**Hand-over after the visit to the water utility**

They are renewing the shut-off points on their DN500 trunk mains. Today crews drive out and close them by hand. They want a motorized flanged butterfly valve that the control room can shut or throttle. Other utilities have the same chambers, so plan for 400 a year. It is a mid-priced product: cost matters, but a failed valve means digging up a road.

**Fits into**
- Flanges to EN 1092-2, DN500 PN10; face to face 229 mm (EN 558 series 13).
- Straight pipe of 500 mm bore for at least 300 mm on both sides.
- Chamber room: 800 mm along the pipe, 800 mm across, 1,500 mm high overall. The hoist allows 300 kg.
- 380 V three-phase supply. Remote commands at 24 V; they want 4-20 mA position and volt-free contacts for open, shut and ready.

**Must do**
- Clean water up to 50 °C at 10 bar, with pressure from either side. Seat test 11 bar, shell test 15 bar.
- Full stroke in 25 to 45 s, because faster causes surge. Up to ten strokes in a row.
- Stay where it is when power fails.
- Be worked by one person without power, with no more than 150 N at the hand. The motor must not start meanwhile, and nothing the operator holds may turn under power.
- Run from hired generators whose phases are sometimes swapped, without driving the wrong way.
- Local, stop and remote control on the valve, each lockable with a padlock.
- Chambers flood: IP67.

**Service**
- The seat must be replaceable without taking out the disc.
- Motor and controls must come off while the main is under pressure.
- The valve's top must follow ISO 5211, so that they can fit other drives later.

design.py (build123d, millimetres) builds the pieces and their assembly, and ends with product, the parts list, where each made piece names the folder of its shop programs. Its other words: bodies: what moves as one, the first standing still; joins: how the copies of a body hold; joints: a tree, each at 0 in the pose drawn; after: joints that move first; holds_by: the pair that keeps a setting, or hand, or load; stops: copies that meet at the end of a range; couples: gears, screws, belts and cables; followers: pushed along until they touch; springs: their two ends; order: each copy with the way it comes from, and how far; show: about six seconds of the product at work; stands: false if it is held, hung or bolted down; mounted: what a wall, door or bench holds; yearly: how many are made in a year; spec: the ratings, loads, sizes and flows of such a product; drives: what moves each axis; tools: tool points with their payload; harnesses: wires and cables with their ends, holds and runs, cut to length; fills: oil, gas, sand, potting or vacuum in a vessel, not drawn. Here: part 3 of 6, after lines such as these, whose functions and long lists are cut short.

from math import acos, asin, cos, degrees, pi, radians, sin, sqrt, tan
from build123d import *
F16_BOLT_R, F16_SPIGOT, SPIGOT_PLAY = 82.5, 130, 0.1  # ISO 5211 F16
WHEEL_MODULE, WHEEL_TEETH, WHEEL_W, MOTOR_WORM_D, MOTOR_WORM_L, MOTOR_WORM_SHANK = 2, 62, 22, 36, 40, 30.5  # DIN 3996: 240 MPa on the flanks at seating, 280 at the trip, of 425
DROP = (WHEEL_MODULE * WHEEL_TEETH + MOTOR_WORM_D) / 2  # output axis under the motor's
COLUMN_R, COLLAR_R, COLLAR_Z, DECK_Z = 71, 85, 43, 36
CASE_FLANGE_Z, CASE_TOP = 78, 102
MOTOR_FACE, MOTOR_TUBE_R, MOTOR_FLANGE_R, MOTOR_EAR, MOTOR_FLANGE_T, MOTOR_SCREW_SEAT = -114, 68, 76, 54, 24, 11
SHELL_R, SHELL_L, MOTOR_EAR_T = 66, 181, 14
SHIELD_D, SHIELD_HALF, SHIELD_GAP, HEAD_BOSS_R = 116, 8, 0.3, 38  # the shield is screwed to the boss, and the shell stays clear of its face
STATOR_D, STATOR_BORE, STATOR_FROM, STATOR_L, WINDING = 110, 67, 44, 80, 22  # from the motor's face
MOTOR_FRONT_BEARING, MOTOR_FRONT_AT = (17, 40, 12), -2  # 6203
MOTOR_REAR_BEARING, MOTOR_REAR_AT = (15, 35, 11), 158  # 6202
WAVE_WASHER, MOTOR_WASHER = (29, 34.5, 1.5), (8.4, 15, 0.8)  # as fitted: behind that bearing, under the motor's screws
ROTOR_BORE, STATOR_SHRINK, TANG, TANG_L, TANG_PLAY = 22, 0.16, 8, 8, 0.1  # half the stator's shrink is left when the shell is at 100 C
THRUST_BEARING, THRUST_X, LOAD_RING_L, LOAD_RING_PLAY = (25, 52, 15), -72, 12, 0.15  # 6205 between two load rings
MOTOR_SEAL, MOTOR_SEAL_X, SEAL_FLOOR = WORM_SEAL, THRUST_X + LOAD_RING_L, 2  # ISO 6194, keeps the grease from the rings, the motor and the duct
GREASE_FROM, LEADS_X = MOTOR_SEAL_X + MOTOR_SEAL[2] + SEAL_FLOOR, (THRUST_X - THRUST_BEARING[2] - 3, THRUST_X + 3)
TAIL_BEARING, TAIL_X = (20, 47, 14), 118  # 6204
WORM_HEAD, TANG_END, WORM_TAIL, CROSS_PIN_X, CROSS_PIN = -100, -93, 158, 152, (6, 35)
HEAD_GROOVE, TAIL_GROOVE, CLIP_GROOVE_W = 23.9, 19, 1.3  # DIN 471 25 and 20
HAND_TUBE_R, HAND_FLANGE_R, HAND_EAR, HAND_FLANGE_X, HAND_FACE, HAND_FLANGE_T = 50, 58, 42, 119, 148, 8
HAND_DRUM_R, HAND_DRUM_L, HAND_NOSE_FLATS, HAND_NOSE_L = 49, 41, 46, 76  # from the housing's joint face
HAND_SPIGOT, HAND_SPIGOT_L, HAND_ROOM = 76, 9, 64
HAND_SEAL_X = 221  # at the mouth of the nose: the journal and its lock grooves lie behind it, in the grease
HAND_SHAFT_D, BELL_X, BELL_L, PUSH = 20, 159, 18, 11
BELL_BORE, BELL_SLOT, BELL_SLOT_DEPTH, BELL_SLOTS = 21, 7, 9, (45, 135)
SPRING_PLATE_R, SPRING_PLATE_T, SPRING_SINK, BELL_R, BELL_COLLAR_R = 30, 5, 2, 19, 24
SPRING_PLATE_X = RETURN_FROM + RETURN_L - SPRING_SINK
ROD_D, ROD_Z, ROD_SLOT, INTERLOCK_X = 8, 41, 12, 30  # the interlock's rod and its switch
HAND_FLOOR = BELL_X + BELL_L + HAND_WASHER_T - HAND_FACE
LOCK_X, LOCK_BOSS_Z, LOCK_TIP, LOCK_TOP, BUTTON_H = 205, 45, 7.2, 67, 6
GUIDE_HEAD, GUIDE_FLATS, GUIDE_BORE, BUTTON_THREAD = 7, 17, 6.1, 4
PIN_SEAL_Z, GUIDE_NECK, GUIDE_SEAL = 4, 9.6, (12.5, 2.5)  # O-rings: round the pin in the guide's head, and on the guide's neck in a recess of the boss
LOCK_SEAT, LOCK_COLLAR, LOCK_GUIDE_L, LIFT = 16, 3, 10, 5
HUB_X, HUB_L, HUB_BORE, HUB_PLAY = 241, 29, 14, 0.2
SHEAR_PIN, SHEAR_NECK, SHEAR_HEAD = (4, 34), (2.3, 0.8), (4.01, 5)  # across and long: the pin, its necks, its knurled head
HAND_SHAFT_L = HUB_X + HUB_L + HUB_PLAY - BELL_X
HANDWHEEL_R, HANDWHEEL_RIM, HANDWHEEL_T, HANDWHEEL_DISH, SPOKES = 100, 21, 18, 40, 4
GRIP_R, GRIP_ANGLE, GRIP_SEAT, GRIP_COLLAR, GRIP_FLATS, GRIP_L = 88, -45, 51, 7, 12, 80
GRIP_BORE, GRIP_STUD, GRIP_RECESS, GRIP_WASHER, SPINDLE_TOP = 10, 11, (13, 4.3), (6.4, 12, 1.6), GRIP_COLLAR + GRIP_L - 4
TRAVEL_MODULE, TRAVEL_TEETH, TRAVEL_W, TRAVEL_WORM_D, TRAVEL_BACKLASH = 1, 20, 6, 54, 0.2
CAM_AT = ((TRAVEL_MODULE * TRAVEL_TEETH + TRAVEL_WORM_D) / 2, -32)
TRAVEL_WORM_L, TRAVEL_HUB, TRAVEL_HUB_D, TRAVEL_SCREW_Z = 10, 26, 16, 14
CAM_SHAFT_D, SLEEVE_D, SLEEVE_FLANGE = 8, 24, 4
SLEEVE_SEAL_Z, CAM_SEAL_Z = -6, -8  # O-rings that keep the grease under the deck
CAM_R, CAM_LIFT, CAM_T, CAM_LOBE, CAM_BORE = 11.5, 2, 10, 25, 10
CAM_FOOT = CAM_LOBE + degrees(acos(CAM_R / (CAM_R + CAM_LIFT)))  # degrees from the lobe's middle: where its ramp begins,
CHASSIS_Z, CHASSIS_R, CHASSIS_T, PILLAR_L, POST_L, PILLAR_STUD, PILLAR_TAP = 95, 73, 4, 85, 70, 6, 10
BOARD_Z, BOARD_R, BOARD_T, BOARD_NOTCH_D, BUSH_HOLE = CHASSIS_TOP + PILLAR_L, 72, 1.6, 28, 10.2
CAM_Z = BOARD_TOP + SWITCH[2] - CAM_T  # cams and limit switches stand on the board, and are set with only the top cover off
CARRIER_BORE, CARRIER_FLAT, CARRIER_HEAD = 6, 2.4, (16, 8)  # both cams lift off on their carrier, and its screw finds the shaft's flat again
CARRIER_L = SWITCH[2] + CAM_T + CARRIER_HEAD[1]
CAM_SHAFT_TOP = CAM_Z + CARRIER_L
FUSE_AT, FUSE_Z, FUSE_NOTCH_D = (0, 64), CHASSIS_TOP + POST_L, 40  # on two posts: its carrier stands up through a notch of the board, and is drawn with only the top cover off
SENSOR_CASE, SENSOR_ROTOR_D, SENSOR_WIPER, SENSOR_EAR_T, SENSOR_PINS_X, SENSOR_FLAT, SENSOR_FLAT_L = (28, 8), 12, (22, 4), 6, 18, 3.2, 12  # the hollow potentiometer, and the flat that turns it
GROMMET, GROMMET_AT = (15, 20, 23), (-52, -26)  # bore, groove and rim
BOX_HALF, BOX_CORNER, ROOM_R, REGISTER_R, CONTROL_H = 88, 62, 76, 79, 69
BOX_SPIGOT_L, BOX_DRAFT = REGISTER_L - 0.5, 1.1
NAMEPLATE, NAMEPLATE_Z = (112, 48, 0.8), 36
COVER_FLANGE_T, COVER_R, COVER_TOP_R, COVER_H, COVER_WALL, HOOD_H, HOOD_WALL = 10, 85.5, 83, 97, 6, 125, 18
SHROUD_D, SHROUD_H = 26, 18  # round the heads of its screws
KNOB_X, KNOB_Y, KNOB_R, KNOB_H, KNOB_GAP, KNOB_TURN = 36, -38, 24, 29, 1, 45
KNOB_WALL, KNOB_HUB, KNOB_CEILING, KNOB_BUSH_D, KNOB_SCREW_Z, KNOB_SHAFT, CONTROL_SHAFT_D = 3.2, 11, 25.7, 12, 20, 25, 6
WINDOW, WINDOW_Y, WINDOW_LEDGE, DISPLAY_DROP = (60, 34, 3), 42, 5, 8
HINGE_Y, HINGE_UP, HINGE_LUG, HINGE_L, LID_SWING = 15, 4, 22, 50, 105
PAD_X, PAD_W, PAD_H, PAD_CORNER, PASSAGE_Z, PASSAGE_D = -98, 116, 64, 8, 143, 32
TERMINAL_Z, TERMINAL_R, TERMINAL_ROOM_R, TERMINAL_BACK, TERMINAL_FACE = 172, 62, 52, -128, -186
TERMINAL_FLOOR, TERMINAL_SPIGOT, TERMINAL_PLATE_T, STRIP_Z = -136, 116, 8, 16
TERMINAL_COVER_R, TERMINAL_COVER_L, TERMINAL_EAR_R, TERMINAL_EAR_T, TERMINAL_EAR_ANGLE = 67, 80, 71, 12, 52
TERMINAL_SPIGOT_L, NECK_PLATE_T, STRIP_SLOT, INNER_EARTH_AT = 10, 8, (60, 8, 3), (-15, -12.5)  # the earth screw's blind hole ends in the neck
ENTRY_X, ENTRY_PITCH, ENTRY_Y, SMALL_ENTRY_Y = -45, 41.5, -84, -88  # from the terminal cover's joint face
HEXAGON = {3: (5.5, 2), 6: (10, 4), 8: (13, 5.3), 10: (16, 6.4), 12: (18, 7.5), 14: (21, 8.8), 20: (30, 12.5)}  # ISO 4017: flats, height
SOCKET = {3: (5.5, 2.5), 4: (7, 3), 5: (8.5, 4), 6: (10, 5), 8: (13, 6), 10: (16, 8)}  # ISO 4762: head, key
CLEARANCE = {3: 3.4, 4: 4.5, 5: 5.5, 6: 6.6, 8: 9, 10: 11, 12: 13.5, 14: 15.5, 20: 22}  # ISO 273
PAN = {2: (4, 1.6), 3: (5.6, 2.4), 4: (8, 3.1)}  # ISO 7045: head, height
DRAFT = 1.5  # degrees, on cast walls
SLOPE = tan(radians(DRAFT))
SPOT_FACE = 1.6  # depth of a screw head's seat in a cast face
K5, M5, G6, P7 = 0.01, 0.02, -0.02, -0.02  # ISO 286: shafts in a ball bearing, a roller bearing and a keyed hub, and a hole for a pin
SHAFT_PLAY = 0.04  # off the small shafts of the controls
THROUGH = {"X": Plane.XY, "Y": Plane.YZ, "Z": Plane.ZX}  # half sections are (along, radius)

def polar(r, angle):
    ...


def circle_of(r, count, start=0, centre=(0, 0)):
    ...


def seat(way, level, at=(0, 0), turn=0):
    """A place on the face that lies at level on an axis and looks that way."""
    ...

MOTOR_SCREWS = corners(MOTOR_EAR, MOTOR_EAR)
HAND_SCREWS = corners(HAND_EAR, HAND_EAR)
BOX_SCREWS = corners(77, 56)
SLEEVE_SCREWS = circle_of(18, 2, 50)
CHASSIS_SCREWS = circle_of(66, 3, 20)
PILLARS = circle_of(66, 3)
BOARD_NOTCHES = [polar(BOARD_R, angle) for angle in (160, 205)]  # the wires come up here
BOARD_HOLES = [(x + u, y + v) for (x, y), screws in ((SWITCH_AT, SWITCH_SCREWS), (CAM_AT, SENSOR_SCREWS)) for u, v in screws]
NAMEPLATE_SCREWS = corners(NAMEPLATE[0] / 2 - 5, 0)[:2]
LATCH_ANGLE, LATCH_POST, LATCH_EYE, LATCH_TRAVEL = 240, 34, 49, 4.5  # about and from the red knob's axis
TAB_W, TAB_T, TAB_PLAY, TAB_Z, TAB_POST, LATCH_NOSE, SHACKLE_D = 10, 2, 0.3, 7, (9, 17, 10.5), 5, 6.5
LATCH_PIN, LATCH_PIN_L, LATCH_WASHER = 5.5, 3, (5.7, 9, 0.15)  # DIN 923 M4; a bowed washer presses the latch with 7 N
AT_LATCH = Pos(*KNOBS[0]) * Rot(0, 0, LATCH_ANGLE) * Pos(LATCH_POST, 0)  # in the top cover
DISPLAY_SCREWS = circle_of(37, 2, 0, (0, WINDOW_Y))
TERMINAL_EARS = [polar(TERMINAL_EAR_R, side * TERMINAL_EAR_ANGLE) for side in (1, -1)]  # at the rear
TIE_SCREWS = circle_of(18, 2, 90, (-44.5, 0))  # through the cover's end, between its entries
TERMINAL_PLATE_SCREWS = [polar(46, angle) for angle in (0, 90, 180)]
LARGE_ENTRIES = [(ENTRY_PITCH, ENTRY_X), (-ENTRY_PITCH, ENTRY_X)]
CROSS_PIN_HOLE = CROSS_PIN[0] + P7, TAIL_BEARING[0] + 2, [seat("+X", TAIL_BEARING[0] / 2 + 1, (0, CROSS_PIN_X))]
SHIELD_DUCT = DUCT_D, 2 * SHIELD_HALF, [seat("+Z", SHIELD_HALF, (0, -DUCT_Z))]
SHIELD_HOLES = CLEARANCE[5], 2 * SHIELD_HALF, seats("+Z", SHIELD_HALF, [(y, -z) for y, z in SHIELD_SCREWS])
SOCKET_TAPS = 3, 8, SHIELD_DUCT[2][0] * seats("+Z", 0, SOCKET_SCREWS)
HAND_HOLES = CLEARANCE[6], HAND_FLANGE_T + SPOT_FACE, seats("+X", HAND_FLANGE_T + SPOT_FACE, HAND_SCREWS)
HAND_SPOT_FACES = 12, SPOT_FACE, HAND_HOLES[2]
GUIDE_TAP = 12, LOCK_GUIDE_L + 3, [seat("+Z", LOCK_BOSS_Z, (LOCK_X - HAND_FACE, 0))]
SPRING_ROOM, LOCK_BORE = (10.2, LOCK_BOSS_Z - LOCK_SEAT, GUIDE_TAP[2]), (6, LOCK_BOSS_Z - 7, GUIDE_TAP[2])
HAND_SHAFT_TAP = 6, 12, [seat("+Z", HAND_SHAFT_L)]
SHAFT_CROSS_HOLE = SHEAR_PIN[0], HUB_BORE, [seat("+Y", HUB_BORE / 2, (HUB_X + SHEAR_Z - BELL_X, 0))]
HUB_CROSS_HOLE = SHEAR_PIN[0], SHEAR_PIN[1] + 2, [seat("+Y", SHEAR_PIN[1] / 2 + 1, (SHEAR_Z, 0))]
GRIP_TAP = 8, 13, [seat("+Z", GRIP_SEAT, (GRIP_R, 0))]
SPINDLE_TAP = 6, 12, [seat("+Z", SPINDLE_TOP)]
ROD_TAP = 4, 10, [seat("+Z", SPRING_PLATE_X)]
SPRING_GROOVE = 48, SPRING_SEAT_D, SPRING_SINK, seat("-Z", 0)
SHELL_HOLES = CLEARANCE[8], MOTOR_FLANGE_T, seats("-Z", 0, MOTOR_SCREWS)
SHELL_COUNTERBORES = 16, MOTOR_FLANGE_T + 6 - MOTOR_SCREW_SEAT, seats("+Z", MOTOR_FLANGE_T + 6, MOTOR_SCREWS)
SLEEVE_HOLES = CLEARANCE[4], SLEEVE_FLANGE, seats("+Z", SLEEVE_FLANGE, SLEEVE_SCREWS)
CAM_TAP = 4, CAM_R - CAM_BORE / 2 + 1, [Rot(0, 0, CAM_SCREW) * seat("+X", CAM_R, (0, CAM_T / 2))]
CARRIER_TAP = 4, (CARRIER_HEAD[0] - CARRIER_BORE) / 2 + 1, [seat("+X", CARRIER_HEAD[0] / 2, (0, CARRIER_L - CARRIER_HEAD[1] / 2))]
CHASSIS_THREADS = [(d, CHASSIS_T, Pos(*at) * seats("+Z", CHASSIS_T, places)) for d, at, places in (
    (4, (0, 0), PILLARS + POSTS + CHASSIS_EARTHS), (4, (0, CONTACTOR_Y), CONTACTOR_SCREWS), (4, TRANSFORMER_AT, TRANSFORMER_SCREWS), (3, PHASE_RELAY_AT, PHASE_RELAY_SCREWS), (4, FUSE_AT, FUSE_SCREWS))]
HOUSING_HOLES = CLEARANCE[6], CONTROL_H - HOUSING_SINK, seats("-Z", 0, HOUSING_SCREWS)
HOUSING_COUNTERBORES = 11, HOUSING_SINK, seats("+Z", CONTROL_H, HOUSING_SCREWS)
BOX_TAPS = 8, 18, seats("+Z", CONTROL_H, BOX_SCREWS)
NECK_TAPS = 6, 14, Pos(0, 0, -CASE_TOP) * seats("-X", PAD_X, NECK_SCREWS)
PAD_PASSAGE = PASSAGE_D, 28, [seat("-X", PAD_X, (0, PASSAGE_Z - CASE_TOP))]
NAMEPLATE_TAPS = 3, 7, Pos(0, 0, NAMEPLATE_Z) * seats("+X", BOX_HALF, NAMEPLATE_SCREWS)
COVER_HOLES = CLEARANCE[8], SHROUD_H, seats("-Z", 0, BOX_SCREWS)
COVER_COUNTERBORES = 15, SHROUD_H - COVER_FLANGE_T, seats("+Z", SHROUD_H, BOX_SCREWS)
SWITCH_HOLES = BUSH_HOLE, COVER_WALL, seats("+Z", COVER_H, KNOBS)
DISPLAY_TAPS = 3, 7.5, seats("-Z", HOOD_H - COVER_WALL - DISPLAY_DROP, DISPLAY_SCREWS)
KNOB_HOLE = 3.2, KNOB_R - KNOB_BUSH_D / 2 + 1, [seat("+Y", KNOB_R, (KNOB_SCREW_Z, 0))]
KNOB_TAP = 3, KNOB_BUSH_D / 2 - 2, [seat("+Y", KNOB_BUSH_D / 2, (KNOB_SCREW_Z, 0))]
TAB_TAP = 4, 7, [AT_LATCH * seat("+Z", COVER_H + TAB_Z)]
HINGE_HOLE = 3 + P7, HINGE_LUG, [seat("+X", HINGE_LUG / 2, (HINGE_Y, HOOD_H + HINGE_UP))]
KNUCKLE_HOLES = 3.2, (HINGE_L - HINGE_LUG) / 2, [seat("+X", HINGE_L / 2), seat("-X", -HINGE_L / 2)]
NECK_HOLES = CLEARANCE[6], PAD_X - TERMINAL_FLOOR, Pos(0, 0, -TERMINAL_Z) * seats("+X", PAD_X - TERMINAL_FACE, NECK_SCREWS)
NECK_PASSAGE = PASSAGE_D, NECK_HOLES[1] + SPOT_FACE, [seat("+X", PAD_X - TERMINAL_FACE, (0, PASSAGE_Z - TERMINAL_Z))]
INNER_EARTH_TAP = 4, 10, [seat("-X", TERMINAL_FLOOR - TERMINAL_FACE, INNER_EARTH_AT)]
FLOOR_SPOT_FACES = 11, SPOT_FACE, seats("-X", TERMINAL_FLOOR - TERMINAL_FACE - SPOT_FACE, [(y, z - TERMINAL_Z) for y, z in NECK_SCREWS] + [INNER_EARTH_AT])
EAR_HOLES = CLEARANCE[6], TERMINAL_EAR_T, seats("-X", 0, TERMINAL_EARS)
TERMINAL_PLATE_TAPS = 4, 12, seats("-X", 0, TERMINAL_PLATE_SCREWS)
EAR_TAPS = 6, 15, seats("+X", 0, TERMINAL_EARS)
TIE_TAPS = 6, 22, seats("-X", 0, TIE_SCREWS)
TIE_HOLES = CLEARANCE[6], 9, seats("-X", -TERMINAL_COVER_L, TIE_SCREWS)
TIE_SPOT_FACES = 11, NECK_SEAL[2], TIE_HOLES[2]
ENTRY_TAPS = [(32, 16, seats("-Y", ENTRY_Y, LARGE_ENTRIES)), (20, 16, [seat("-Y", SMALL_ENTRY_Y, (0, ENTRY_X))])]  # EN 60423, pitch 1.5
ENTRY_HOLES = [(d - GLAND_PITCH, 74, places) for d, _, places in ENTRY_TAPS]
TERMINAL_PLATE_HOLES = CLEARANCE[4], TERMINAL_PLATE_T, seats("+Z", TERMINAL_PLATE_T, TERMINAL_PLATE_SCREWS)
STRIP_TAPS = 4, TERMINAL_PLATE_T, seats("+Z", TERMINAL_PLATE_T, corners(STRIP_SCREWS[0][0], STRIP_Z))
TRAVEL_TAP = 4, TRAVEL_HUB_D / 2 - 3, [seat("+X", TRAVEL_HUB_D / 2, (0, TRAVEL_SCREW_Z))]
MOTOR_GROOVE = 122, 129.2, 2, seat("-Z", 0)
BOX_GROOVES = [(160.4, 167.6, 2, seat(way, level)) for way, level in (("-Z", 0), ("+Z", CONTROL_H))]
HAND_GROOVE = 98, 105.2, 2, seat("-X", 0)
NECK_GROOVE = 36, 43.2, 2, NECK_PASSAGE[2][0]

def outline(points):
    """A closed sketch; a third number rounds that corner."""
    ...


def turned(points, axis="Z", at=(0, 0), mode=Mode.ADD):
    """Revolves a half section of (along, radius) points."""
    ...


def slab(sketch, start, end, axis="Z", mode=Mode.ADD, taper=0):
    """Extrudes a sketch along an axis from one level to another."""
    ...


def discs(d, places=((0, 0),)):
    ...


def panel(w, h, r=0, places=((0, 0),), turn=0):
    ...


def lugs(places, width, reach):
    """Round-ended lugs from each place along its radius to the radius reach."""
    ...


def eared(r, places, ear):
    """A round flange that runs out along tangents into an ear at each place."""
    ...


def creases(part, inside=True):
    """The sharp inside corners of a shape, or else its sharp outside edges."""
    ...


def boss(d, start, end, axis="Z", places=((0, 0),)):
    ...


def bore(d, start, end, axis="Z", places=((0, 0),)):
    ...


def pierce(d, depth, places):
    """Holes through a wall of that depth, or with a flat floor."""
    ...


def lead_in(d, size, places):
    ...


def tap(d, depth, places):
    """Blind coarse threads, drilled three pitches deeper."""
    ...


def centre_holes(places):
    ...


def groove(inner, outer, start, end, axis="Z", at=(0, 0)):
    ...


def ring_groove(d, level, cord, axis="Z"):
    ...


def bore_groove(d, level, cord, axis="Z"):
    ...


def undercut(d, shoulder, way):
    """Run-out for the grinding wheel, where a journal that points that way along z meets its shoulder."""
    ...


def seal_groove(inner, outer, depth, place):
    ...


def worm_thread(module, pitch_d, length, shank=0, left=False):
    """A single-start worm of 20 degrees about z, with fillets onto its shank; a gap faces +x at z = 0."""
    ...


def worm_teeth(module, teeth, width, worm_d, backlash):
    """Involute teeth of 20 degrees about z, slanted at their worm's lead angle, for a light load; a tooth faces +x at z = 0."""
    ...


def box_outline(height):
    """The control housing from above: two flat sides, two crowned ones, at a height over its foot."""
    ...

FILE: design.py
def make_motor_worm():
    """Left-handed, so that the handwheel shuts the valve clockwise.."""
    head, land, shank, tail = (THRUST_BEARING[0] + K5) / 2, MOTOR_SEAL[0] / 2, MOTOR_WORM_SHANK / 2, (TAIL_BEARING[0] + K5) / 2
    with BuildPart() as worm:
        add(worm_thread(WHEEL_MODULE, MOTOR_WORM_D, MOTOR_WORM_L, MOTOR_WORM_SHANK, left=True), clean=False)
        turned([(WORM_HEAD, 0), (WORM_HEAD, head - 1), (WORM_HEAD + 1, head), (THRUST_X, head), (THRUST_X, land - 0.3), (THRUST_X + 1, land), (GREASE_FROM, land), (GREASE_FROM + 2, shank),
                (60, shank), (64, 13), (TAIL_X, 13), (TAIL_X, tail), (WORM_TAIL - 1, tail), (WORM_TAIL, tail - 1), (WORM_TAIL, 0)])
        groove(HEAD_GROOVE, 26, THRUST_X - THRUST_BEARING[2] - CLIP_GROOVE_W, THRUST_X - THRUST_BEARING[2])
        groove(TAIL_GROOVE, 21, TAIL_X + TAIL_BEARING[2], TAIL_X + TAIL_BEARING[2] + CLIP_GROOVE_W)
        undercut(2 * head, THRUST_X, -1)
        undercut(2 * tail, TAIL_X, 1)
        slab(lugs([(0, TANG_END)], TANG, -WORM_HEAD), -shank, shank, "X", Mode.SUBTRACT)
        pierce(*CROSS_PIN_HOLE)
        centre_holes([seat("+Z", WORM_TAIL)])
    return worm.part


def make_end_shield():
    """Origin: in the motor's joint face, +z into the motor. Its nose backs the outer load ring.."""
    nose, bearing_end = MOTOR_FACE - (THRUST_X - THRUST_BEARING[2] - LOAD_RING_L - LOAD_RING_PLAY), MOTOR_FRONT_AT + MOTOR_FRONT_BEARING[2]
    with BuildPart() as shield:
        turned([(nose, 20), (nose, THRUST_BEARING[1] / 2 - 0.1, 0.8), (-SHIELD_HALF, THRUST_BEARING[1] / 2 - 0.1), (-SHIELD_HALF, (SHIELD_D - SPIGOT_PLAY) / 2, 1), (SHIELD_HALF, (SHIELD_D - SPIGOT_PLAY) / 2, 1), (SHIELD_HALF, 26), (bearing_end + 1, 26),
                (bearing_end + 1, MOTOR_FRONT_BEARING[1] / 2), (MOTOR_FRONT_AT, MOTOR_FRONT_BEARING[1] / 2), (MOTOR_FRONT_AT, 13), (-SHIELD_HALF, 13), (-SHIELD_HALF, 20)])
        lead_in(MOTOR_FRONT_BEARING[1], 1, [seat("+Z", bearing_end + 1)])
        pierce(*SHIELD_DUCT)
        pierce(*SHIELD_HOLES)
        tap(*SOCKET_TAPS)
    return shield.part


def make_motor_shaft():
    """Origin: in the motor's joint face.."""
    root, front, rear = MOTOR_FACE - TANG_END + TANG_L, (MOTOR_FRONT_BEARING[0] + K5) / 2, (MOTOR_REAR_BEARING[0] + K5) / 2
    shoulder, end = MOTOR_FRONT_AT + MOTOR_FRONT_BEARING[2], MOTOR_REAR_AT + MOTOR_REAR_BEARING[2]
    with BuildPart() as shaft:
        turned([(root - TANG_L, 0), (root - TANG_L, front - 1), (root - TANG_L + 2, front), (shoulder, front), (shoulder, 12), (STATOR_FROM, 12), (STATOR_FROM, ROTOR_BORE / 2 + 0.02), (STATOR_FROM + STATOR_L, ROTOR_BORE / 2 + 0.02),
                (STATOR_FROM + STATOR_L + 2, 10), (MOTOR_REAR_AT, 10), (MOTOR_REAR_AT, rear), (end - 1, rear), (end, rear - 1), (end, 0)])
        slab(panel(20, 10, places=[(0, way * ((TANG - TANG_PLAY) / 2 + 5)) for way in (1, -1)]), root - TANG_L, root, mode=Mode.SUBTRACT)
        centre_holes([seat("+Z", end)])
    return shaft.part


def shell_outside():
    corner = MOTOR_EAR * sqrt(2) + 13
    with BuildPart() as shell:
        turned([(0, 0), (0, corner), (MOTOR_FLANGE_T - 2, corner), (MOTOR_FLANGE_T, SHELL_R + 1.5, 4), (SHELL_L, SHELL_R - 1.5, 8), (SHELL_L, 0)])
        slab(eared(MOTOR_FLANGE_R, MOTOR_SCREWS, 12), 0, SHELL_L, taper=DRAFT, mode=Mode.INTERSECT)
        fillet(creases(shell, False).filter_by_position(Axis.Z, 1, SHELL_L), 3)
    return shell.part


def shell_end():
    """The half section of the shell's inside behind the stator, as far as the bearing's boss.."""
    r = MOTOR_REAR_BEARING[1] / 2
    return [(STATOR_FROM + STATOR_L, STATOR_D / 2 - 2.5), (SHELL_L - 9, STATOR_D / 2 - 3.5, 6), (SHELL_L - 9, r + 8, 3), (MOTOR_REAR_AT, r + 7)]


def make_motor_shell():
    """Origin: the middle of its joint face."""
    floor, r, fit = MOTOR_REAR_AT + MOTOR_REAR_BEARING[2] + WAVE_WASHER[2], MOTOR_REAR_BEARING[1] / 2, (STATOR_D - STATOR_SHRINK) / 2
    step = SHIELD_HALF + SHIELD_GAP
    with BuildPart() as shell:
        add(shell_outside())
        turned([(0, 0), (0, SHIELD_D / 2 + 0.5), (1, SHIELD_D / 2), (step, SHIELD_D / 2), (step, STATOR_D / 2 + 0.5), (STATOR_FROM - 3, STATOR_D / 2 + 0.5), (STATOR_FROM, fit), (STATOR_FROM + STATOR_L, fit),
                *shell_end(), (MOTOR_REAR_AT, r + 1), (MOTOR_REAR_AT + 1, r), (floor, r), (floor, r - 3), (floor + 3, r - 3), (floor + 3, 0)], mode=Mode.SUBTRACT)
        seal_groove(*MOTOR_GROOVE)
        pierce(*SHELL_HOLES)
        pierce(*SHELL_COUNTERBORES)
    return shell.part


# ---------------------------------------------------------------- actuator: hand drive
def hand_casting():
    """The handwheel housing's outside, drafted from its joint face."""
    flange, drum, end = HAND_HOLES[1], HAND_DRUM_R + SLOPE * (HAND_DRUM_L - HAND_HOLES[1]), LOCK_X - HAND_FACE + 11
    with BuildPart() as housing:
        slab(eared(HAND_FLANGE_R, HAND_SCREWS, 9), 0, flange, "X", taper=DRAFT)
        fillet(housing.edges().group_by(Axis.X)[-1], 1)
        turned([(0, 0), (0, drum + 5), (flange, drum + 5), (flange, drum, 4), (HAND_DRUM_L, HAND_DRUM_R, 1.5), (HAND_DRUM_L, 0)], "X")
        slab(outline([(*corner, 4) for corner in circle_of((HAND_NOSE_FLATS + 1) / sqrt(3), 6)]), HAND_DRUM_L, HAND_NOSE_L, "X", taper=DRAFT)
        fillet(creases(housing), 3)
        fillet(housing.edges().group_by(Axis.X)[-1], 1.5)
        slab(outline([(2, -12.5), (end, -10.5, 6), (end, 10.5, 6), (2, 12.5)]), 0, LOCK_BOSS_Z)  # the lock pin's boss
        fillet(creases(housing).filter_by_position(Axis.Z, 0, LOCK_BOSS_Z - 0.1), 2)
    return housing.part


def make_hand_housing():
    """Origin: the middle of its joint face."""
    with BuildPart() as housing:
        add(hand_casting())
        turned([(-HAND_SPIGOT_L, 0), (-HAND_SPIGOT_L, HAND_SPIGOT / 2 - 0.03, 1), (0, HAND_SPIGOT / 2 - 0.03), (0, 0)], "X")
        seal_groove(*HAND_GROOVE)
        bore(HAND_ROOM, -HAND_SPIGOT_L, HAND_FLOOR, "X")
        slab(lugs([(0, ROD_Z)], ROD_SLOT, HAND_SHAFT_D), -HAND_SPIGOT_L, HAND_FLOOR, "X", Mode.SUBTRACT)  # for the spring plate's arm
        bore(HAND_SHAFT_D, HAND_FLOOR, HAND_NOSE_L, "X")
        lead_in(HAND_SHAFT_D, 1, [seat("-X", HAND_FLOOR)])
        bore_groove(HAND_SHAFT_D, HAND_SEAL_X - HAND_FACE, 1.8, "X")
        pierce(*GUIDE_SEAL, GUIDE_TAP[2])
        for holes in (LOCK_BORE, SPRING_ROOM, GUIDE_TAP, HAND_HOLES, HAND_SPOT_FACES):
            pierce(*holes)
    return housing.part


def make_hand_shaft():
    """Origin: the mouth of its bell, whose slots catch the worm's cross pin."""
    r, fit, hub, end = HAND_SHAFT_D / 2 - 0.03, HUB_BORE / 2 - 0.04, HUB_X - BELL_X, HAND_SHAFT_L
    collar = SPRING_PLATE_X + SPRING_PLATE_T - BELL_X
    with BuildPart() as shaft:
        turned([(0, 0), (0, BELL_R - 1), (1, BELL_R), (collar, BELL_R), (collar, BELL_COLLAR_R), (BELL_L, BELL_COLLAR_R), (BELL_L, r),
                (hub - 2, r), (hub, r - 0.7), (hub, fit), (end - 0.5, fit), (end, fit - 0.5), (end, 0)])
        bore(BELL_BORE, 0, WORM_TAIL + PUSH - BELL_X)
        for turn in BELL_SLOTS:
            slab(panel(2 * BELL_COLLAR_R, BELL_SLOT, turn=turn), 0, BELL_SLOT_DEPTH, mode=Mode.SUBTRACT)
        for z in (LOCK_X - BELL_X, LOCK_X + PUSH - BELL_X):  # the lock pin's grooves: motor, hand
            groove(14, HAND_SHAFT_D, z - 2.7, z + 2.7)
        pierce(*SHAFT_CROSS_HOLE)
        tap(*HAND_SHAFT_TAP)
    return shaft.part


def make_spring_plate():
    """It lies between the return spring and the hand shaft's collar, and its arm carries the interlock rod.."""
    with BuildSketch() as shape:
        add([discs(2 * SPRING_PLATE_R), lugs([(0, ROD_Z)], ROD_D + 2, 0)])
        fillet(shape.vertices().sort_by_distance((0, SPRING_PLATE_R, 0))[:2], 1)
    with BuildPart() as plate:
        slab(shape.sketch, 0, SPRING_PLATE_T)
        bore(2 * BELL_R + 0.8, 0, SPRING_PLATE_T)
        seal_groove(*SPRING_GROOVE)
        bore(CLEARANCE[4], 0, SPRING_PLATE_T, places=[(0, ROD_Z)])
    return plate.part


def make_interlock_rod():
    """Origin: over the column's axis. Its cone opens the interlock switch before the bell's slots reach the cross pin.."""
    r, nose, end = ROD_D / 2 - 0.1, ROD_D / 2 - CAM_LIFT, SPRING_PLATE_X
    with BuildPart() as rod:
        turned([(INTERLOCK_X - 4, 0), (INTERLOCK_X - 4, nose - 1), (INTERLOCK_X - 2, nose), (INTERLOCK_X + 0.7, nose), (INTERLOCK_X + 4, r), (end - 0.5, r), (end, r - 0.5), (end, 0)])
        tap(*ROD_TAP)
    return rod.part


def make_lock_pin():
    """Origin: on the hand shaft's axis. The button is screwed down on its shoulder."""
    stop, shoulder, r = LOCK_BOSS_Z - LOCK_GUIDE_L - LIFT, LOCK_TOP - BUTTON_H, LOCK_BORE[0] / 2 - 0.03
    with BuildPart() as pin:
        turned([(LOCK_TIP, 0), (LOCK_TIP, 2.1), (LOCK_TIP + 0.4, 2.5), (10.5, 2.5), (11, r), (LOCK_SEAT, r), (LOCK_SEAT, 4.9), (LOCK_SEAT + LOCK_COLLAR, 4.9), (LOCK_SEAT + LOCK_COLLAR, 3.8),
                (stop, 3.8), (stop, r), (shoulder - 1.2, r), (shoulder, r - 0.45), (shoulder, 1.45), (shoulder + 1.5, 1.45), (shoulder + 1.5, BUTTON_THREAD / 2), (LOCK_TOP - 0.5, BUTTON_THREAD / 2), (LOCK_TOP, 1.5), (LOCK_TOP, 0)])
    return pin.part


def make_pin_guide():
    with BuildPart() as guide:
        turned([(-LOCK_GUIDE_L, 0), (-LOCK_GUIDE_L, 5), (1 - LOCK_GUIDE_L, 6), (-3, 6), (-3, GUIDE_NECK / 2), (0, GUIDE_NECK / 2), (0, 10), (GUIDE_HEAD, 10, 1), (GUIDE_HEAD, 0)])  # M12
        slab(panel(20, 4, places=circle_of(GUIDE_FLATS / 2 + 2, 2, 90)), 0, GUIDE_HEAD, mode=Mode.SUBTRACT)
        bore(GUIDE_BORE, -LOCK_GUIDE_L, GUIDE_HEAD)
        bore_groove(LOCK_BORE[0], PIN_SEAL_Z, 1.8)
    return guide.part


def make_pin_button():
    """Origin: the middle of its top."""
    with BuildPart() as button:
        turned([(-BUTTON_H, 0), (-BUTTON_H, 4), (-4.5, 7), (-1.5, 7, 1), (0, 3.5), (0, 0)])
        bore(BUTTON_THREAD, -BUTTON_H, 0)
    return button.part


def handwheel_casting():
    back, front, inner = HANDWHEEL_DISH - HANDWHEEL_T / 2, HANDWHEEL_DISH + HANDWHEEL_T / 2, HANDWHEEL_R - HANDWHEEL_RIM
    with BuildPart() as spoke:
        fluted = outline([(-9.5, -4.5, 3), (9.5, -4.5, 3), (10, 4.5, 2.5), (4, 4.5, 3), (0, 2.5, 4), (-4, 4.5, 3), (-10, 4.5, 2.5)])
        loft([seat("+X", 10, (0, HUB_L - 13)) * fluted, seat("+X", inner + 8, (0, HANDWHEEL_DISH + 1)) * fluted])
    with BuildPart() as hub_and_rim:
        turned([(0, 0), (0, 17, 2), (HUB_L, 19, 3), (HUB_L, 0)])
        turned([(back, HANDWHEEL_R, 8), (front, HANDWHEEL_R, 7), (front, inner + 9, 2), (front - 3, inner + 7, 2.5), (front - 3, inner, 4), (back, inner, 8)])
    with BuildPart() as wheel:
        add(hub_and_rim.part, rotation=(0, 0, 180 / SPOKES))
        with PolarLocations(0, SPOKES):
            add(spoke.part)
        fillet(creases(wheel), 2.5)
        turned([(HANDWHEEL_DISH, 0), (HANDWHEEL_DISH, 8.5), (GRIP_SEAT, 8, 1), (GRIP_SEAT, 0)], at=(GRIP_R, 0))
        fillet(creases(wheel), 2)
    return wheel.part


def make_handwheel():
    """Origin: the back of its hub; the grip's spoke lies along +x."""
    with BuildPart() as wheel:
        add(handwheel_casting())
        bore(HUB_BORE, 0, HUB_L)
        lead_in(HUB_BORE, 0.5, [seat("-Z", 0)])
        pierce(*HUB_CROSS_HOLE)
        tap(*GRIP_TAP)
    return wheel.part


def make_shear_pin():
    """Origin: its middle. It is necked where it leaves the shaft, and only its knurled head grips the hub.."""
    half, r, head = SHEAR_PIN[1] / 2, (SHEAR_PIN[0] - SHAFT_PLAY) / 2, SHEAR_HEAD[0] / 2
    with BuildPart() as pin:
        turned([(-half, 0), (-half, r - 0.4), (0.8 - half, r), (half - SHEAR_HEAD[1] - 1, r), (half - SHEAR_HEAD[1], head), (half, head), (half, 0)])
        for z in (HUB_BORE / 2, -HUB_BORE / 2):
            groove(SHEAR_NECK[0], SHEAR_PIN[0], z - SHEAR_NECK[1] / 2, z + SHEAR_NECK[1] / 2)
    return pin.part


def make_grip_spindle():
    r = GRIP_BORE / 2 - 0.1
    with BuildPart() as spindle:
        turned([(-GRIP_STUD, 0), (-GRIP_STUD, 3), (1 - GRIP_STUD, 4), (-2, 4), (-2, 3.1), (0, 3.1), (0, 7), (GRIP_COLLAR - 0.3, 7), (GRIP_COLLAR - 0.3, r),
                (SPINDLE_TOP - 0.5, r), (SPINDLE_TOP, r - 0.5), (SPINDLE_TOP, 0)])  # M8
        slab(panel(14, 4, places=circle_of(GRIP_FLATS / 2 + 2, 2, 90)), 0, GRIP_COLLAR, mode=Mode.SUBTRACT)
        tap(*SPINDLE_TAP)
    return spindle.part


def make_grip():
    with BuildPart() as grip:
        turned([(0, GRIP_BORE / 2), (0, 9, 2), (24, 11, 30), (GRIP_L, 11, 3), (GRIP_L, GRIP_BORE / 2)])
        pierce(*GRIP_RECESS, [seat("+Z", GRIP_L)])
    return grip.part


# ---------------------------------------------------------------- actuator: travel sensing and controls
def make_travel_wheel():
    with BuildPart() as wheel:
        add(worm_teeth(TRAVEL_MODULE, TRAVEL_TEETH, TRAVEL_W, TRAVEL_WORM_D, TRAVEL_BACKLASH))
        boss(TRAVEL_HUB_D, 0, TRAVEL_HUB)
        bore(CAM_SHAFT_D, -TRAVEL_W, TRAVEL_HUB)
        pierce(*TRAVEL_TAP)
    return wheel.part


def shaft_flat(r):
    return panel(2, CAM_SHAFT_D, places=[(r + 1, 0)])


def make_cam_shaft():
    """Origin: the middle of the travel wheel.."""
    r, top, clip = (CAM_SHAFT_D - SHAFT_PLAY) / 2, DROP + CAM_SHAFT_TOP, DROP + DECK_Z + SLEEVE_FLANGE
    foot, shoulder, stub = -TRAVEL_W / 2, DROP + CAM_Z, (CARRIER_BORE - SHAFT_PLAY) / 2
    with BuildPart() as shaft:
        turned([(foot, 0), (foot, r - 0.5), (foot + 0.5, r), (shoulder - 0.5, r), (shoulder, r - 0.5), (shoulder, stub), (top - 0.5, stub), (top, stub - 0.5), (top, 0)])
        slab(shaft_flat(SENSOR_FLAT), shoulder - SENSOR_FLAT_L, shoulder, mode=Mode.SUBTRACT)
        slab(shaft_flat(CARRIER_FLAT), top - CARRIER_HEAD[1], top, mode=Mode.SUBTRACT)
        groove(6, CAM_SHAFT_D, clip, clip + 0.8)  # DIN 6799 6
        ring_groove(CAM_SHAFT_D, DROP + DECK_Z + CAM_SEAL_Z, 1.8)
    return shaft.part


def make_cam_sleeve():
    """Origin: on the deck.."""
    foot = TRAVEL_HUB + 0.2 - DROP - DECK_Z
    with BuildPart() as sleeve:
        slab(eared(13, SLEEVE_SCREWS, 5), 0, SLEEVE_FLANGE)
        turned([(foot, 0), (foot, 7), (-16, 8), (-12, SLEEVE_D / 2 - 0.02), (0, SLEEVE_D / 2 - 0.02), (0, 0)])
        ring_groove(SLEEVE_D, SLEEVE_SEAL_Z, 1.8)
        bore(CAM_SHAFT_D, foot, SLEEVE_FLANGE)
        pierce(*SLEEVE_HOLES)
    return sleeve.part


def make_cam_carrier():
    """Origin: its foot, on the cam shaft's shoulder.."""
    r, head, neck = (CAM_BORE - SHAFT_PLAY) / 2, CARRIER_HEAD[0] / 2, CARRIER_L - CARRIER_HEAD[1]
    with BuildPart() as carrier:
        turned([(0, 0), (0, r - 0.5), (0.5, r), (neck, r), (neck, head), (CARRIER_L - 0.5, head), (CARRIER_L, head - 0.5), (CARRIER_L, 0)])
        bore(CARRIER_BORE, 0, CARRIER_L)
        pierce(*CARRIER_TAP)
    return carrier.part

def make_cam():
    """Its lobe faces +x.."""
    crest = CAM_R + CAM_LIFT
    with BuildPart() as cam:
        with BuildSketch():
            with BuildLine():
                ThreePointArc(polar(crest, -CAM_LOBE), (crest, 0), polar(crest, CAM_LOBE))
                ThreePointArc(polar(CAM_R, CAM_FOOT), (-CAM_R, 0), polar(CAM_R, -CAM_FOOT))
                for side in (1, -1):
                    Line(polar(crest, side * CAM_LOBE), polar(CAM_R, side * CAM_FOOT))
            make_face()
        extrude(amount=CAM_T)
        bore(CAM_BORE, 0, CAM_T)
        pierce(*CAM_TAP)
    return cam.part


def make_chassis_plate():
    with BuildPart() as plate:
        boss(2 * CHASSIS_R, 0, CHASSIS_T)
        bore(14, 0, CHASSIS_T, places=[CAM_AT])
        bore(GROMMET[1], 0, CHASSIS_T, places=[GROMMET_AT])
        bore(CLEARANCE[5], 0, CHASSIS_T, places=CHASSIS_SCREWS)
        for holes in CHASSIS_THREADS:
            pierce(*holes)
    return plate.part


def make_control_board():
    with BuildPart() as board:
        boss(2 * BOARD_R, 0, BOARD_T)
        bore(BOARD_NOTCH_D, 0, BOARD_T, places=BOARD_NOTCHES)
        bore(FUSE_NOTCH_D, 0, BOARD_T, places=[(FUSE_AT[0], BOARD_R)])
        bore(4.3, 0, BOARD_T, places=PILLARS)
        bore(3.2, 0, BOARD_T, places=BOARD_HOLES)
        bore(BUSH_HOLE, 0, BOARD_T, places=[CAM_AT])
    return board.part


def make_control_housing():
    """Origin: the middle of its lower joint face."""
    with BuildPart() as housing:
        slab(box_outline(0), 0, CONTROL_H, taper=BOX_DRAFT)
        slab(panel(2 * BOX_HALF, 3 * BOX_HALF), 0, CONTROL_H, mode=Mode.INTERSECT)  # both flat sides are milled
        slab(panel(PAD_W, PAD_H, PAD_CORNER, [(0, CONTROL_H / 2)]), -ROOM_R, PAD_X, "X")
        boss(2 * REGISTER_R - SPIGOT_PLAY, -BOX_SPIGOT_L, CONTROL_H + BOX_SPIGOT_L)
        bore(2 * ROOM_R, -BOX_SPIGOT_L, CONTROL_H + BOX_SPIGOT_L)
        for ring in BOX_GROOVES:
            seal_groove(*ring)
        for holes in (PAD_PASSAGE, HOUSING_HOLES, HOUSING_COUNTERBORES):
            pierce(*holes)
        for holes in (BOX_TAPS, NECK_TAPS, NAMEPLATE_TAPS):
            tap(*holes)
    return housing.part


def make_nameplate():
    with BuildPart() as plate:
        slab(panel(*NAMEPLATE[:2], 2), 0, NAMEPLATE[2])
        bore(3.4, 0, NAMEPLATE[2], places=NAMEPLATE_SCREWS)
    return plate.part


def cover_outside():
    """A wall across it parts the knobs' deck from the display's raised hood."""
    corner, proud = BOX_HALF + BOX_CORNER, 2
    foot = [(0, 0), (0, corner), (COVER_FLANGE_T, corner), (COVER_FLANGE_T, COVER_R, 4)]
    side = [(0, COVER_R + 2 * proud), (HOOD_H - 12, COVER_TOP_R + proud, 5), (HOOD_H + proud, COVER_TOP_R - 12, 5)]
    with BuildPart() as guard:  # between the knobs
        slab(outline([(0, COVER_H - 4), (0, HOOD_H - 3), (-66, HOOD_H - 3, 5), (10 - COVER_TOP_R, HOOD_H - 12, 5), (9.5 - COVER_TOP_R, COVER_H - 4)]), -5, 5, "X")
        slab(panel(8, 3 * COVER_R), COVER_H - 4, HOOD_H, taper=DRAFT, mode=Mode.INTERSECT)
        fillet(creases(guard, False).filter_by_position(Axis.Z, COVER_H, HOOD_H).filter_by_position(Axis.Y, -COVER_R, -1), 2.5)
    with BuildPart() as lug:
        slab(panel(HINGE_LUG, 7.4, 2, [(0, HINGE_Y)]), HOOD_H, HOOD_H + HINGE_UP + 3.5, taper=DRAFT)
        fillet(lug.edges().group_by(Axis.Z)[-1], 1.5)
    with BuildPart() as shrouds:
        slab(discs(SHROUD_D, BOX_SCREWS), 0, SHROUD_H, taper=DRAFT)
        fillet(shrouds.edges().group_by(Axis.Z)[-1], 2.5)
    with BuildPart() as cover:
        for start, level, bevel in ((180, COVER_H, 5), (0, HOOD_H, 13)):
            revolve(Rot(0, 0, start) * (THROUGH["Z"] * outline(foot + [(level - bevel, COVER_TOP_R, 4), (level, COVER_TOP_R - bevel, 4), (level, 0)])), Axis.Z, 180)
        slab(panel(2 * COVER_R + 40, HOOD_WALL, 5), 0, HOOD_H + 10, taper=DRAFT)
        fillet(creases(cover), 3)
        slab(outline(side + [(z, -x, *r) for z, x, *r in side[::-1]]), -corner, corner, "Y", Mode.INTERSECT)
        add([guard.part, lug.part, shrouds.part])
        slab(AT_LATCH * panel(*TAB_POST[:2], 4), COVER_H - 3, COVER_H + TAB_POST[2], taper=DRAFT)
        fillet(creases(cover), 2)
        slab(box_outline(CONTROL_H), 0, HOOD_H + 10, taper=BOX_DRAFT, mode=Mode.INTERSECT)
    return cover.part


def cover_room():
    ceiling, roof = COVER_H - COVER_WALL, HOOD_H - COVER_WALL
    with BuildPart() as room:
        turned([(0, 0), (0, REGISTER_R), (COVER_FLANGE_T, REGISTER_R), (roof - 12, COVER_TOP_R - 7, 6), (roof, COVER_TOP_R - 18, 6), (roof, 0)])
        slab(outline([(-COVER_R, ceiling), (1, ceiling, 5), (3, HOOD_H), (-COVER_R, HOOD_H)]), -COVER_R, COVER_R, "X", Mode.SUBTRACT)
        slab(discs(10, DISPLAY_SCREWS), roof, roof - DISPLAY_DROP, taper=DRAFT, mode=Mode.SUBTRACT)
        fillet(creases(room, False).filter_by_position(Axis.Z, 1, HOOD_H), 4)
    return room.part


def window_seat(ledge=0):
    return panel(WINDOW[0] + 0.4 - 2 * ledge, WINDOW[1] + 0.4 - 2 * ledge, 4, [(0, WINDOW_Y)])


def make_top_cover():
    """Origin: the middle of its joint face."""
    with BuildPart() as cover:
        add(cover_outside())
        add(cover_room(), mode=Mode.SUBTRACT)
        slab(window_seat(WINDOW_LEDGE), HOOD_H - COVER_WALL, HOOD_H, mode=Mode.SUBTRACT)
        slab(window_seat(), HOOD_H - WINDOW[2], HOOD_H, mode=Mode.SUBTRACT)
        for holes in (SWITCH_HOLES, HINGE_HOLE, COVER_HOLES, COVER_COUNTERBORES):
            pierce(*holes)
        slab(AT_LATCH * panel(TAB_POST[0] + 2, TAB_W + TAB_PLAY), COVER_H + TAB_Z, COVER_H + TAB_POST[2], mode=Mode.SUBTRACT)  # the latch's guide
        tap(*TAB_TAP)
        tap(*DISPLAY_TAPS)
    return cover.part


def bush_outline():
    return [(KNOB_HUB, 0), (KNOB_HUB, KNOB_BUSH_D / 2), (KNOB_CEILING, KNOB_BUSH_D / 2, 0.8), (KNOB_CEILING, 0)]


def make_knob():
    """A shell with an arched grip bar, moulded round its bush."""
    skirt, bar = 15, 8
    with BuildPart() as hollow:
        turned([(0, 0), (0, KNOB_R - KNOB_WALL), (skirt + 2.4, KNOB_R - KNOB_WALL - 0.5, 3), (KNOB_CEILING, 11, 6), (KNOB_CEILING, 0)])
        for side in (1, -1):
            slab(outline([(side * (bar - KNOB_WALL), KNOB_H), (side * (bar + 1 - KNOB_WALL), skirt - KNOB_WALL, 3), (side * 30, skirt - KNOB_WALL), (side * 30, KNOB_H)]), -KNOB_R, KNOB_R, "X", Mode.SUBTRACT)
        slab(discs(KNOB_BUSH_D + 2.6), KNOB_H, KNOB_HUB, taper=0.6, mode=Mode.SUBTRACT)
        fillet(creases(hollow, False).filter_by_position(Axis.Z, 1, KNOB_H), 0.8)
    with BuildPart() as knob:
        turned([(0, 0), (0, KNOB_R), (skirt + 4, KNOB_R - 0.5, 6), (KNOB_H, 12, 14), (KNOB_H, 0)])
        for side in (1, -1):
            slab(outline([(side * bar, KNOB_H + 1), (side * (bar + 1), skirt, 2), (side * 30, skirt), (side * 30, KNOB_H + 1)]), -KNOB_R, KNOB_R, "X", Mode.SUBTRACT)
        fillet(creases(knob, False).filter_by_position(Axis.Z, 1, KNOB_H + 1), 1)
        add(hollow.part, mode=Mode.SUBTRACT)
        turned(bush_outline(), mode=Mode.SUBTRACT)
        pierce(*KNOB_HOLE)
    return knob.part


def make_red_knob():
    """The selector: its skirt has a notch for the latch at local, stop and remote."""
    with BuildPart() as knob:
        add(make_knob())
        for turn in (LATCH_ANGLE + k * KNOB_TURN for k in (-1, 0, 1)):
            slab(panel(3 * KNOB_WALL, LATCH_NOSE + 0.8, places=[polar(KNOB_R - 1, turn)], turn=turn), 0, TAB_Z + 2 * TAB_T - KNOB_GAP + 0.5, mode=Mode.SUBTRACT, taper=1)
    return knob.part


def make_knob_bush():
    """Origin: that of its knob. Knurled."""
    with BuildPart() as bush:
        turned(bush_outline())
        bore(CONTROL_SHAFT_D, KNOB_HUB, KNOB_H)
        pierce(*KNOB_TAP)
    return bush.part


def hasp(start):
    """A strip that ends in an eye for a padlock."""
    eye = LATCH_EYE - LATCH_POST
    with BuildPart() as strip:
        slab(panel(eye - start, TAB_W, 1, [((start + eye) / 2, 0)]), 0, TAB_T)
        boss(2 * SHACKLE_D, 0, TAB_T, places=[(eye, 0)])
        bore(SHACKLE_D, 0, TAB_T, places=[(eye, 0)])
    return strip.part


def make_padlock_tab():
    """Origin: its screw. It lies fast in the guide, under the latch."""
    with BuildPart() as tab:
        add(hasp(-TAB_W / 2))
        bore(4.2, 0, TAB_T)
    return tab.part


def make_selector_latch():
    """Origin: the screw, when its nose is in a notch of the red knob; only then does its eye lie over the tab's."""
    shoulder = KNOB_R + 1 - LATCH_POST
    with BuildPart() as latch:
        add(hasp(shoulder))
        slab(panel(2 * LATCH_TRAVEL, LATCH_NOSE, 1, [(shoulder, 0)]), 0, TAB_T)
        slab(lugs([(-LATCH_TRAVEL, 0)], LATCH_PIN + 0.2, 0), 0, TAB_T, mode=Mode.SUBTRACT)
    return latch.part


def make_window():
    with BuildPart() as window:
        slab(panel(*WINDOW[:2], 4), 0, WINDOW[2])
    return window.part


def make_display_lid():
    """Origin: the middle of its hinge. A heel on each knuckle stops it."""
    heel = polar(HINGE_UP * sqrt(2), 225 - LID_SWING)
    with BuildPart() as lid:
        slab(panel(WINDOW[0] + 4, 42, 4, [(0, WINDOW_Y - HINGE_Y)]), -HINGE_UP, 2.5 - HINGE_UP)
        for side in (1, -1):
            slab(outline([(9, -HINGE_UP), (9, 2.5 - HINGE_UP), (2, 3.6, 2), heel, (-3.7, 0, 2), (-2.4, -3.4, 2)]), side * (HINGE_LUG / 2 + 1.5), side * HINGE_L / 2, "X")
        pierce(*KNUCKLE_HOLES)
    return lid.part


def terminal_ears(end):
    with BuildPart() as ears:
        slab(lugs(TERMINAL_EARS, 14, TERMINAL_R - 5), 0, end, "X", taper=DRAFT)
        fillet(ears.edges().group_by(Axis.X)[-1 if end > 0 else 0], 1.5)
    return ears.part


def terminal_outside():
    pad, back = PAD_X - TERMINAL_FACE, TERMINAL_BACK - TERMINAL_FACE
    with BuildPart() as neck:
        slab(panel(72, 56, 6, [(0, PASSAGE_Z - TERMINAL_Z - 7)]), back - 14, pad - NECK_PLATE_T, "X")
        fillet(neck.edges().group_by(Axis.X)[0], 4)
    with BuildPart() as housing:
        turned([(0, 0), (0, TERMINAL_COVER_R), (5, TERMINAL_COVER_R - 0.2, 2), (7, TERMINAL_R + 1, 3), (back, TERMINAL_R, 4), (back, 0)], "X")
        add(neck.part)
        slab(panel(PAD_W, PAD_H, PAD_CORNER, [(0, CASE_TOP + CONTROL_H / 2 - TERMINAL_Z)]), pad - NECK_PLATE_T, pad, "X", taper=DRAFT)
        fillet(creases(housing), 2.5)
        add(terminal_ears(TERMINAL_EAR_T))
        fillet(creases(housing), 2)
    return housing.part


def terminal_lugs():
    """Under the terminal plate."""
    x, y = TIE_SCREWS[0]
    return lugs(TERMINAL_PLATE_SCREWS[:2], 11, TERMINAL_R) + outline([(x + 5.5, y + 5.5, 5), (x - 9, y + 5.5), (x - 14, 0), (x - 9, -y - 5.5), (x + 5.5, -y - 5.5, 5)])


def terminal_room():
    floor = TERMINAL_FLOOR - TERMINAL_FACE - SPOT_FACE
    with BuildPart() as room:
        turned([(0, 0), (0, TERMINAL_ROOM_R - 2), (floor, TERMINAL_ROOM_R + 2), (floor, 0)], "X")
        slab(terminal_lugs(), 0, floor, "X", Mode.SUBTRACT)
        fillet(creases(room, False).filter_by_position(Axis.X, 1, 2 * floor), 3)
    return room.part


def make_terminal_housing():
    """Origin: the middle of its joint face with the cover."""
    r = (TERMINAL_SPIGOT - SPIGOT_PLAY) / 2
    with BuildPart() as housing:
        add(terminal_outside())
        add(terminal_room(), mode=Mode.SUBTRACT)
        turned([(-TERMINAL_SPIGOT_L, TERMINAL_ROOM_R), (-TERMINAL_SPIGOT_L, r, 1), (0, r), (0, TERMINAL_ROOM_R)], "X")
        ring_groove(TERMINAL_SPIGOT, -TERMINAL_SPIGOT_L / 2, 2.65, "X")
        seal_groove(*NECK_GROOVE)
        for holes in (NECK_PASSAGE, NECK_HOLES, FLOOR_SPOT_FACES, EAR_HOLES):
            pierce(*holes)
        for holes in (TERMINAL_PLATE_TAPS, TIE_TAPS, INNER_EARTH_TAP):
            tap(*holes)
    return housing.part


def entry_outside():
    with BuildPart() as cover:
        turned([(0, 0), (0, TERMINAL_COVER_R), (-TERMINAL_COVER_L, TERMINAL_COVER_R - 1.5, 14), (-TERMINAL_COVER_L, 0)], "X")
        boss(43, ENTRY_Y, 0, "Y", LARGE_ENTRIES)
        fillet(cover.edges(Select.NEW), 7)
        boss(30, SMALL_ENTRY_Y, 0, "Y", [(0, ENTRY_X)])
        fillet(cover.edges(Select.NEW), 2)
        add(terminal_ears(-19))
        fillet(creases(cover), 2)
    return cover.part


def entry_room():
    """The half section of the cover's inside behind its sealing bore.."""
    return [(-TERMINAL_SPIGOT_L - 4, TERMINAL_SPIGOT / 2), (7 - TERMINAL_COVER_L, TERMINAL_SPIGOT / 2, 9), (7 - TERMINAL_COVER_L, 0)]


def make_terminal_cover():
    """Origin: the middle of its joint face."""
    with BuildPart() as cover:
        add(entry_outside())
        turned([(0, 0), (0, TERMINAL_SPIGOT / 2 + 1), (-2, TERMINAL_SPIGOT / 2), *entry_room()], "X", mode=Mode.SUBTRACT)
        for holes in (*ENTRY_HOLES, *ENTRY_TAPS, TIE_HOLES, TIE_SPOT_FACES):
            pierce(*holes)
        tap(*EAR_TAPS)
    return cover.part


def make_terminal_plate():
    with BuildPart() as plate:
        boss(2 * TERMINAL_ROOM_R - 2, 0, TERMINAL_PLATE_T)
        slab(panel(*STRIP_SLOT, circle_of(STRIP_Z, 2, 90)), 0, TERMINAL_PLATE_T, mode=Mode.SUBTRACT)
        slab(lugs(TIE_SCREWS, 7, TERMINAL_R), 0, TERMINAL_PLATE_T, mode=Mode.SUBTRACT)
        pierce(*TERMINAL_PLATE_HOLES)
        pierce(*STRIP_TAPS)
    return plate.part


# ---------------------------------------------------------------- bought parts
def hexagon(flats):
    with BuildSketch() as sketch:
        RegularPolygon(flats / 2, 6, major_radius=False)
    return sketch.sketch


def flatted(d):
    with BuildSketch() as sketch:
        Circle(d / 2)
        with Locations((0, 0.75 * d)):
            Rectangle(d, d, mode=Mode.SUBTRACT)
    return sketch.sketch


def hexagon_head(flats, height):
    slab(hexagon(flats), 0, height)
    turned([(0, 0), (0, 0.49 * flats), (0.06 * flats, 0.59 * flats), (height - 0.06 * flats, 0.59 * flats), (height, 0.49 * flats), (height, 0)], mode=Mode.INTERSECT)


def make_bolt(d, length):
    with BuildPart() as bolt:
        hexagon_head(*HEXAGON[d])
        boss(d, -length, 0)
    return bolt.part


def make_nut(d, height):
    with BuildPart() as nut:
        hexagon_head(HEXAGON[d][0], height)
        bore(d, 0, height)
    return nut.part


def make_cap_nut():
    with BuildPart() as nut:  # DIN 1587 M20
        hexagon_head(30, 16)
        turned([(16, 0), (16, 14.25), (40, 14.25, 14), (40, 0)])
        bore(20, 0, 24)
    return nut.part


def make_cap_screw(d, length):
    with BuildPart() as screw:
        turned([(-length, 0), (-length, d / 2), (0, d / 2), (0, SOCKET[d][0] / 2), (d, SOCKET[d][0] / 2, d / 10), (d, 0)])
        slab(hexagon(SOCKET[d][1]), 0.45 * d, d, mode=Mode.SUBTRACT)
    return screw.part


def make_sunk_screw(d, length):
    with BuildPart() as screw:
        turned([(-length, 0), (-length, d / 2), (-0.62 * d, d / 2), (0, 1.12 * d), (0, 0)])
        slab(hexagon(0.62 * d), -0.44 * d, 0, mode=Mode.SUBTRACT)
    return screw.part


def make_pan_screw(d, length):
    head, height = PAN[d]
    with BuildPart() as screw:
        turned([(-length, 0), (-length, d / 2), (0, d / 2), (0, head / 2), (height, head / 2, height / 2), (height, 0)])
        for turn in (0, 90):
            slab(panel(head / 2, d / 5, turn=turn), height / 2, height, mode=Mode.SUBTRACT)
    return screw.part


def make_button_screw(length):
    with BuildPart() as screw:  # ISO 7380 M6
        turned([(-length, 0), (-length, 3), (0, 3), (0, 5.25), (1.3, 5.25, 1), (3.3, 2.4), (3.3, 0)])
        slab(hexagon(4), 1.3, 3.3, mode=Mode.SUBTRACT)
    return screw.part
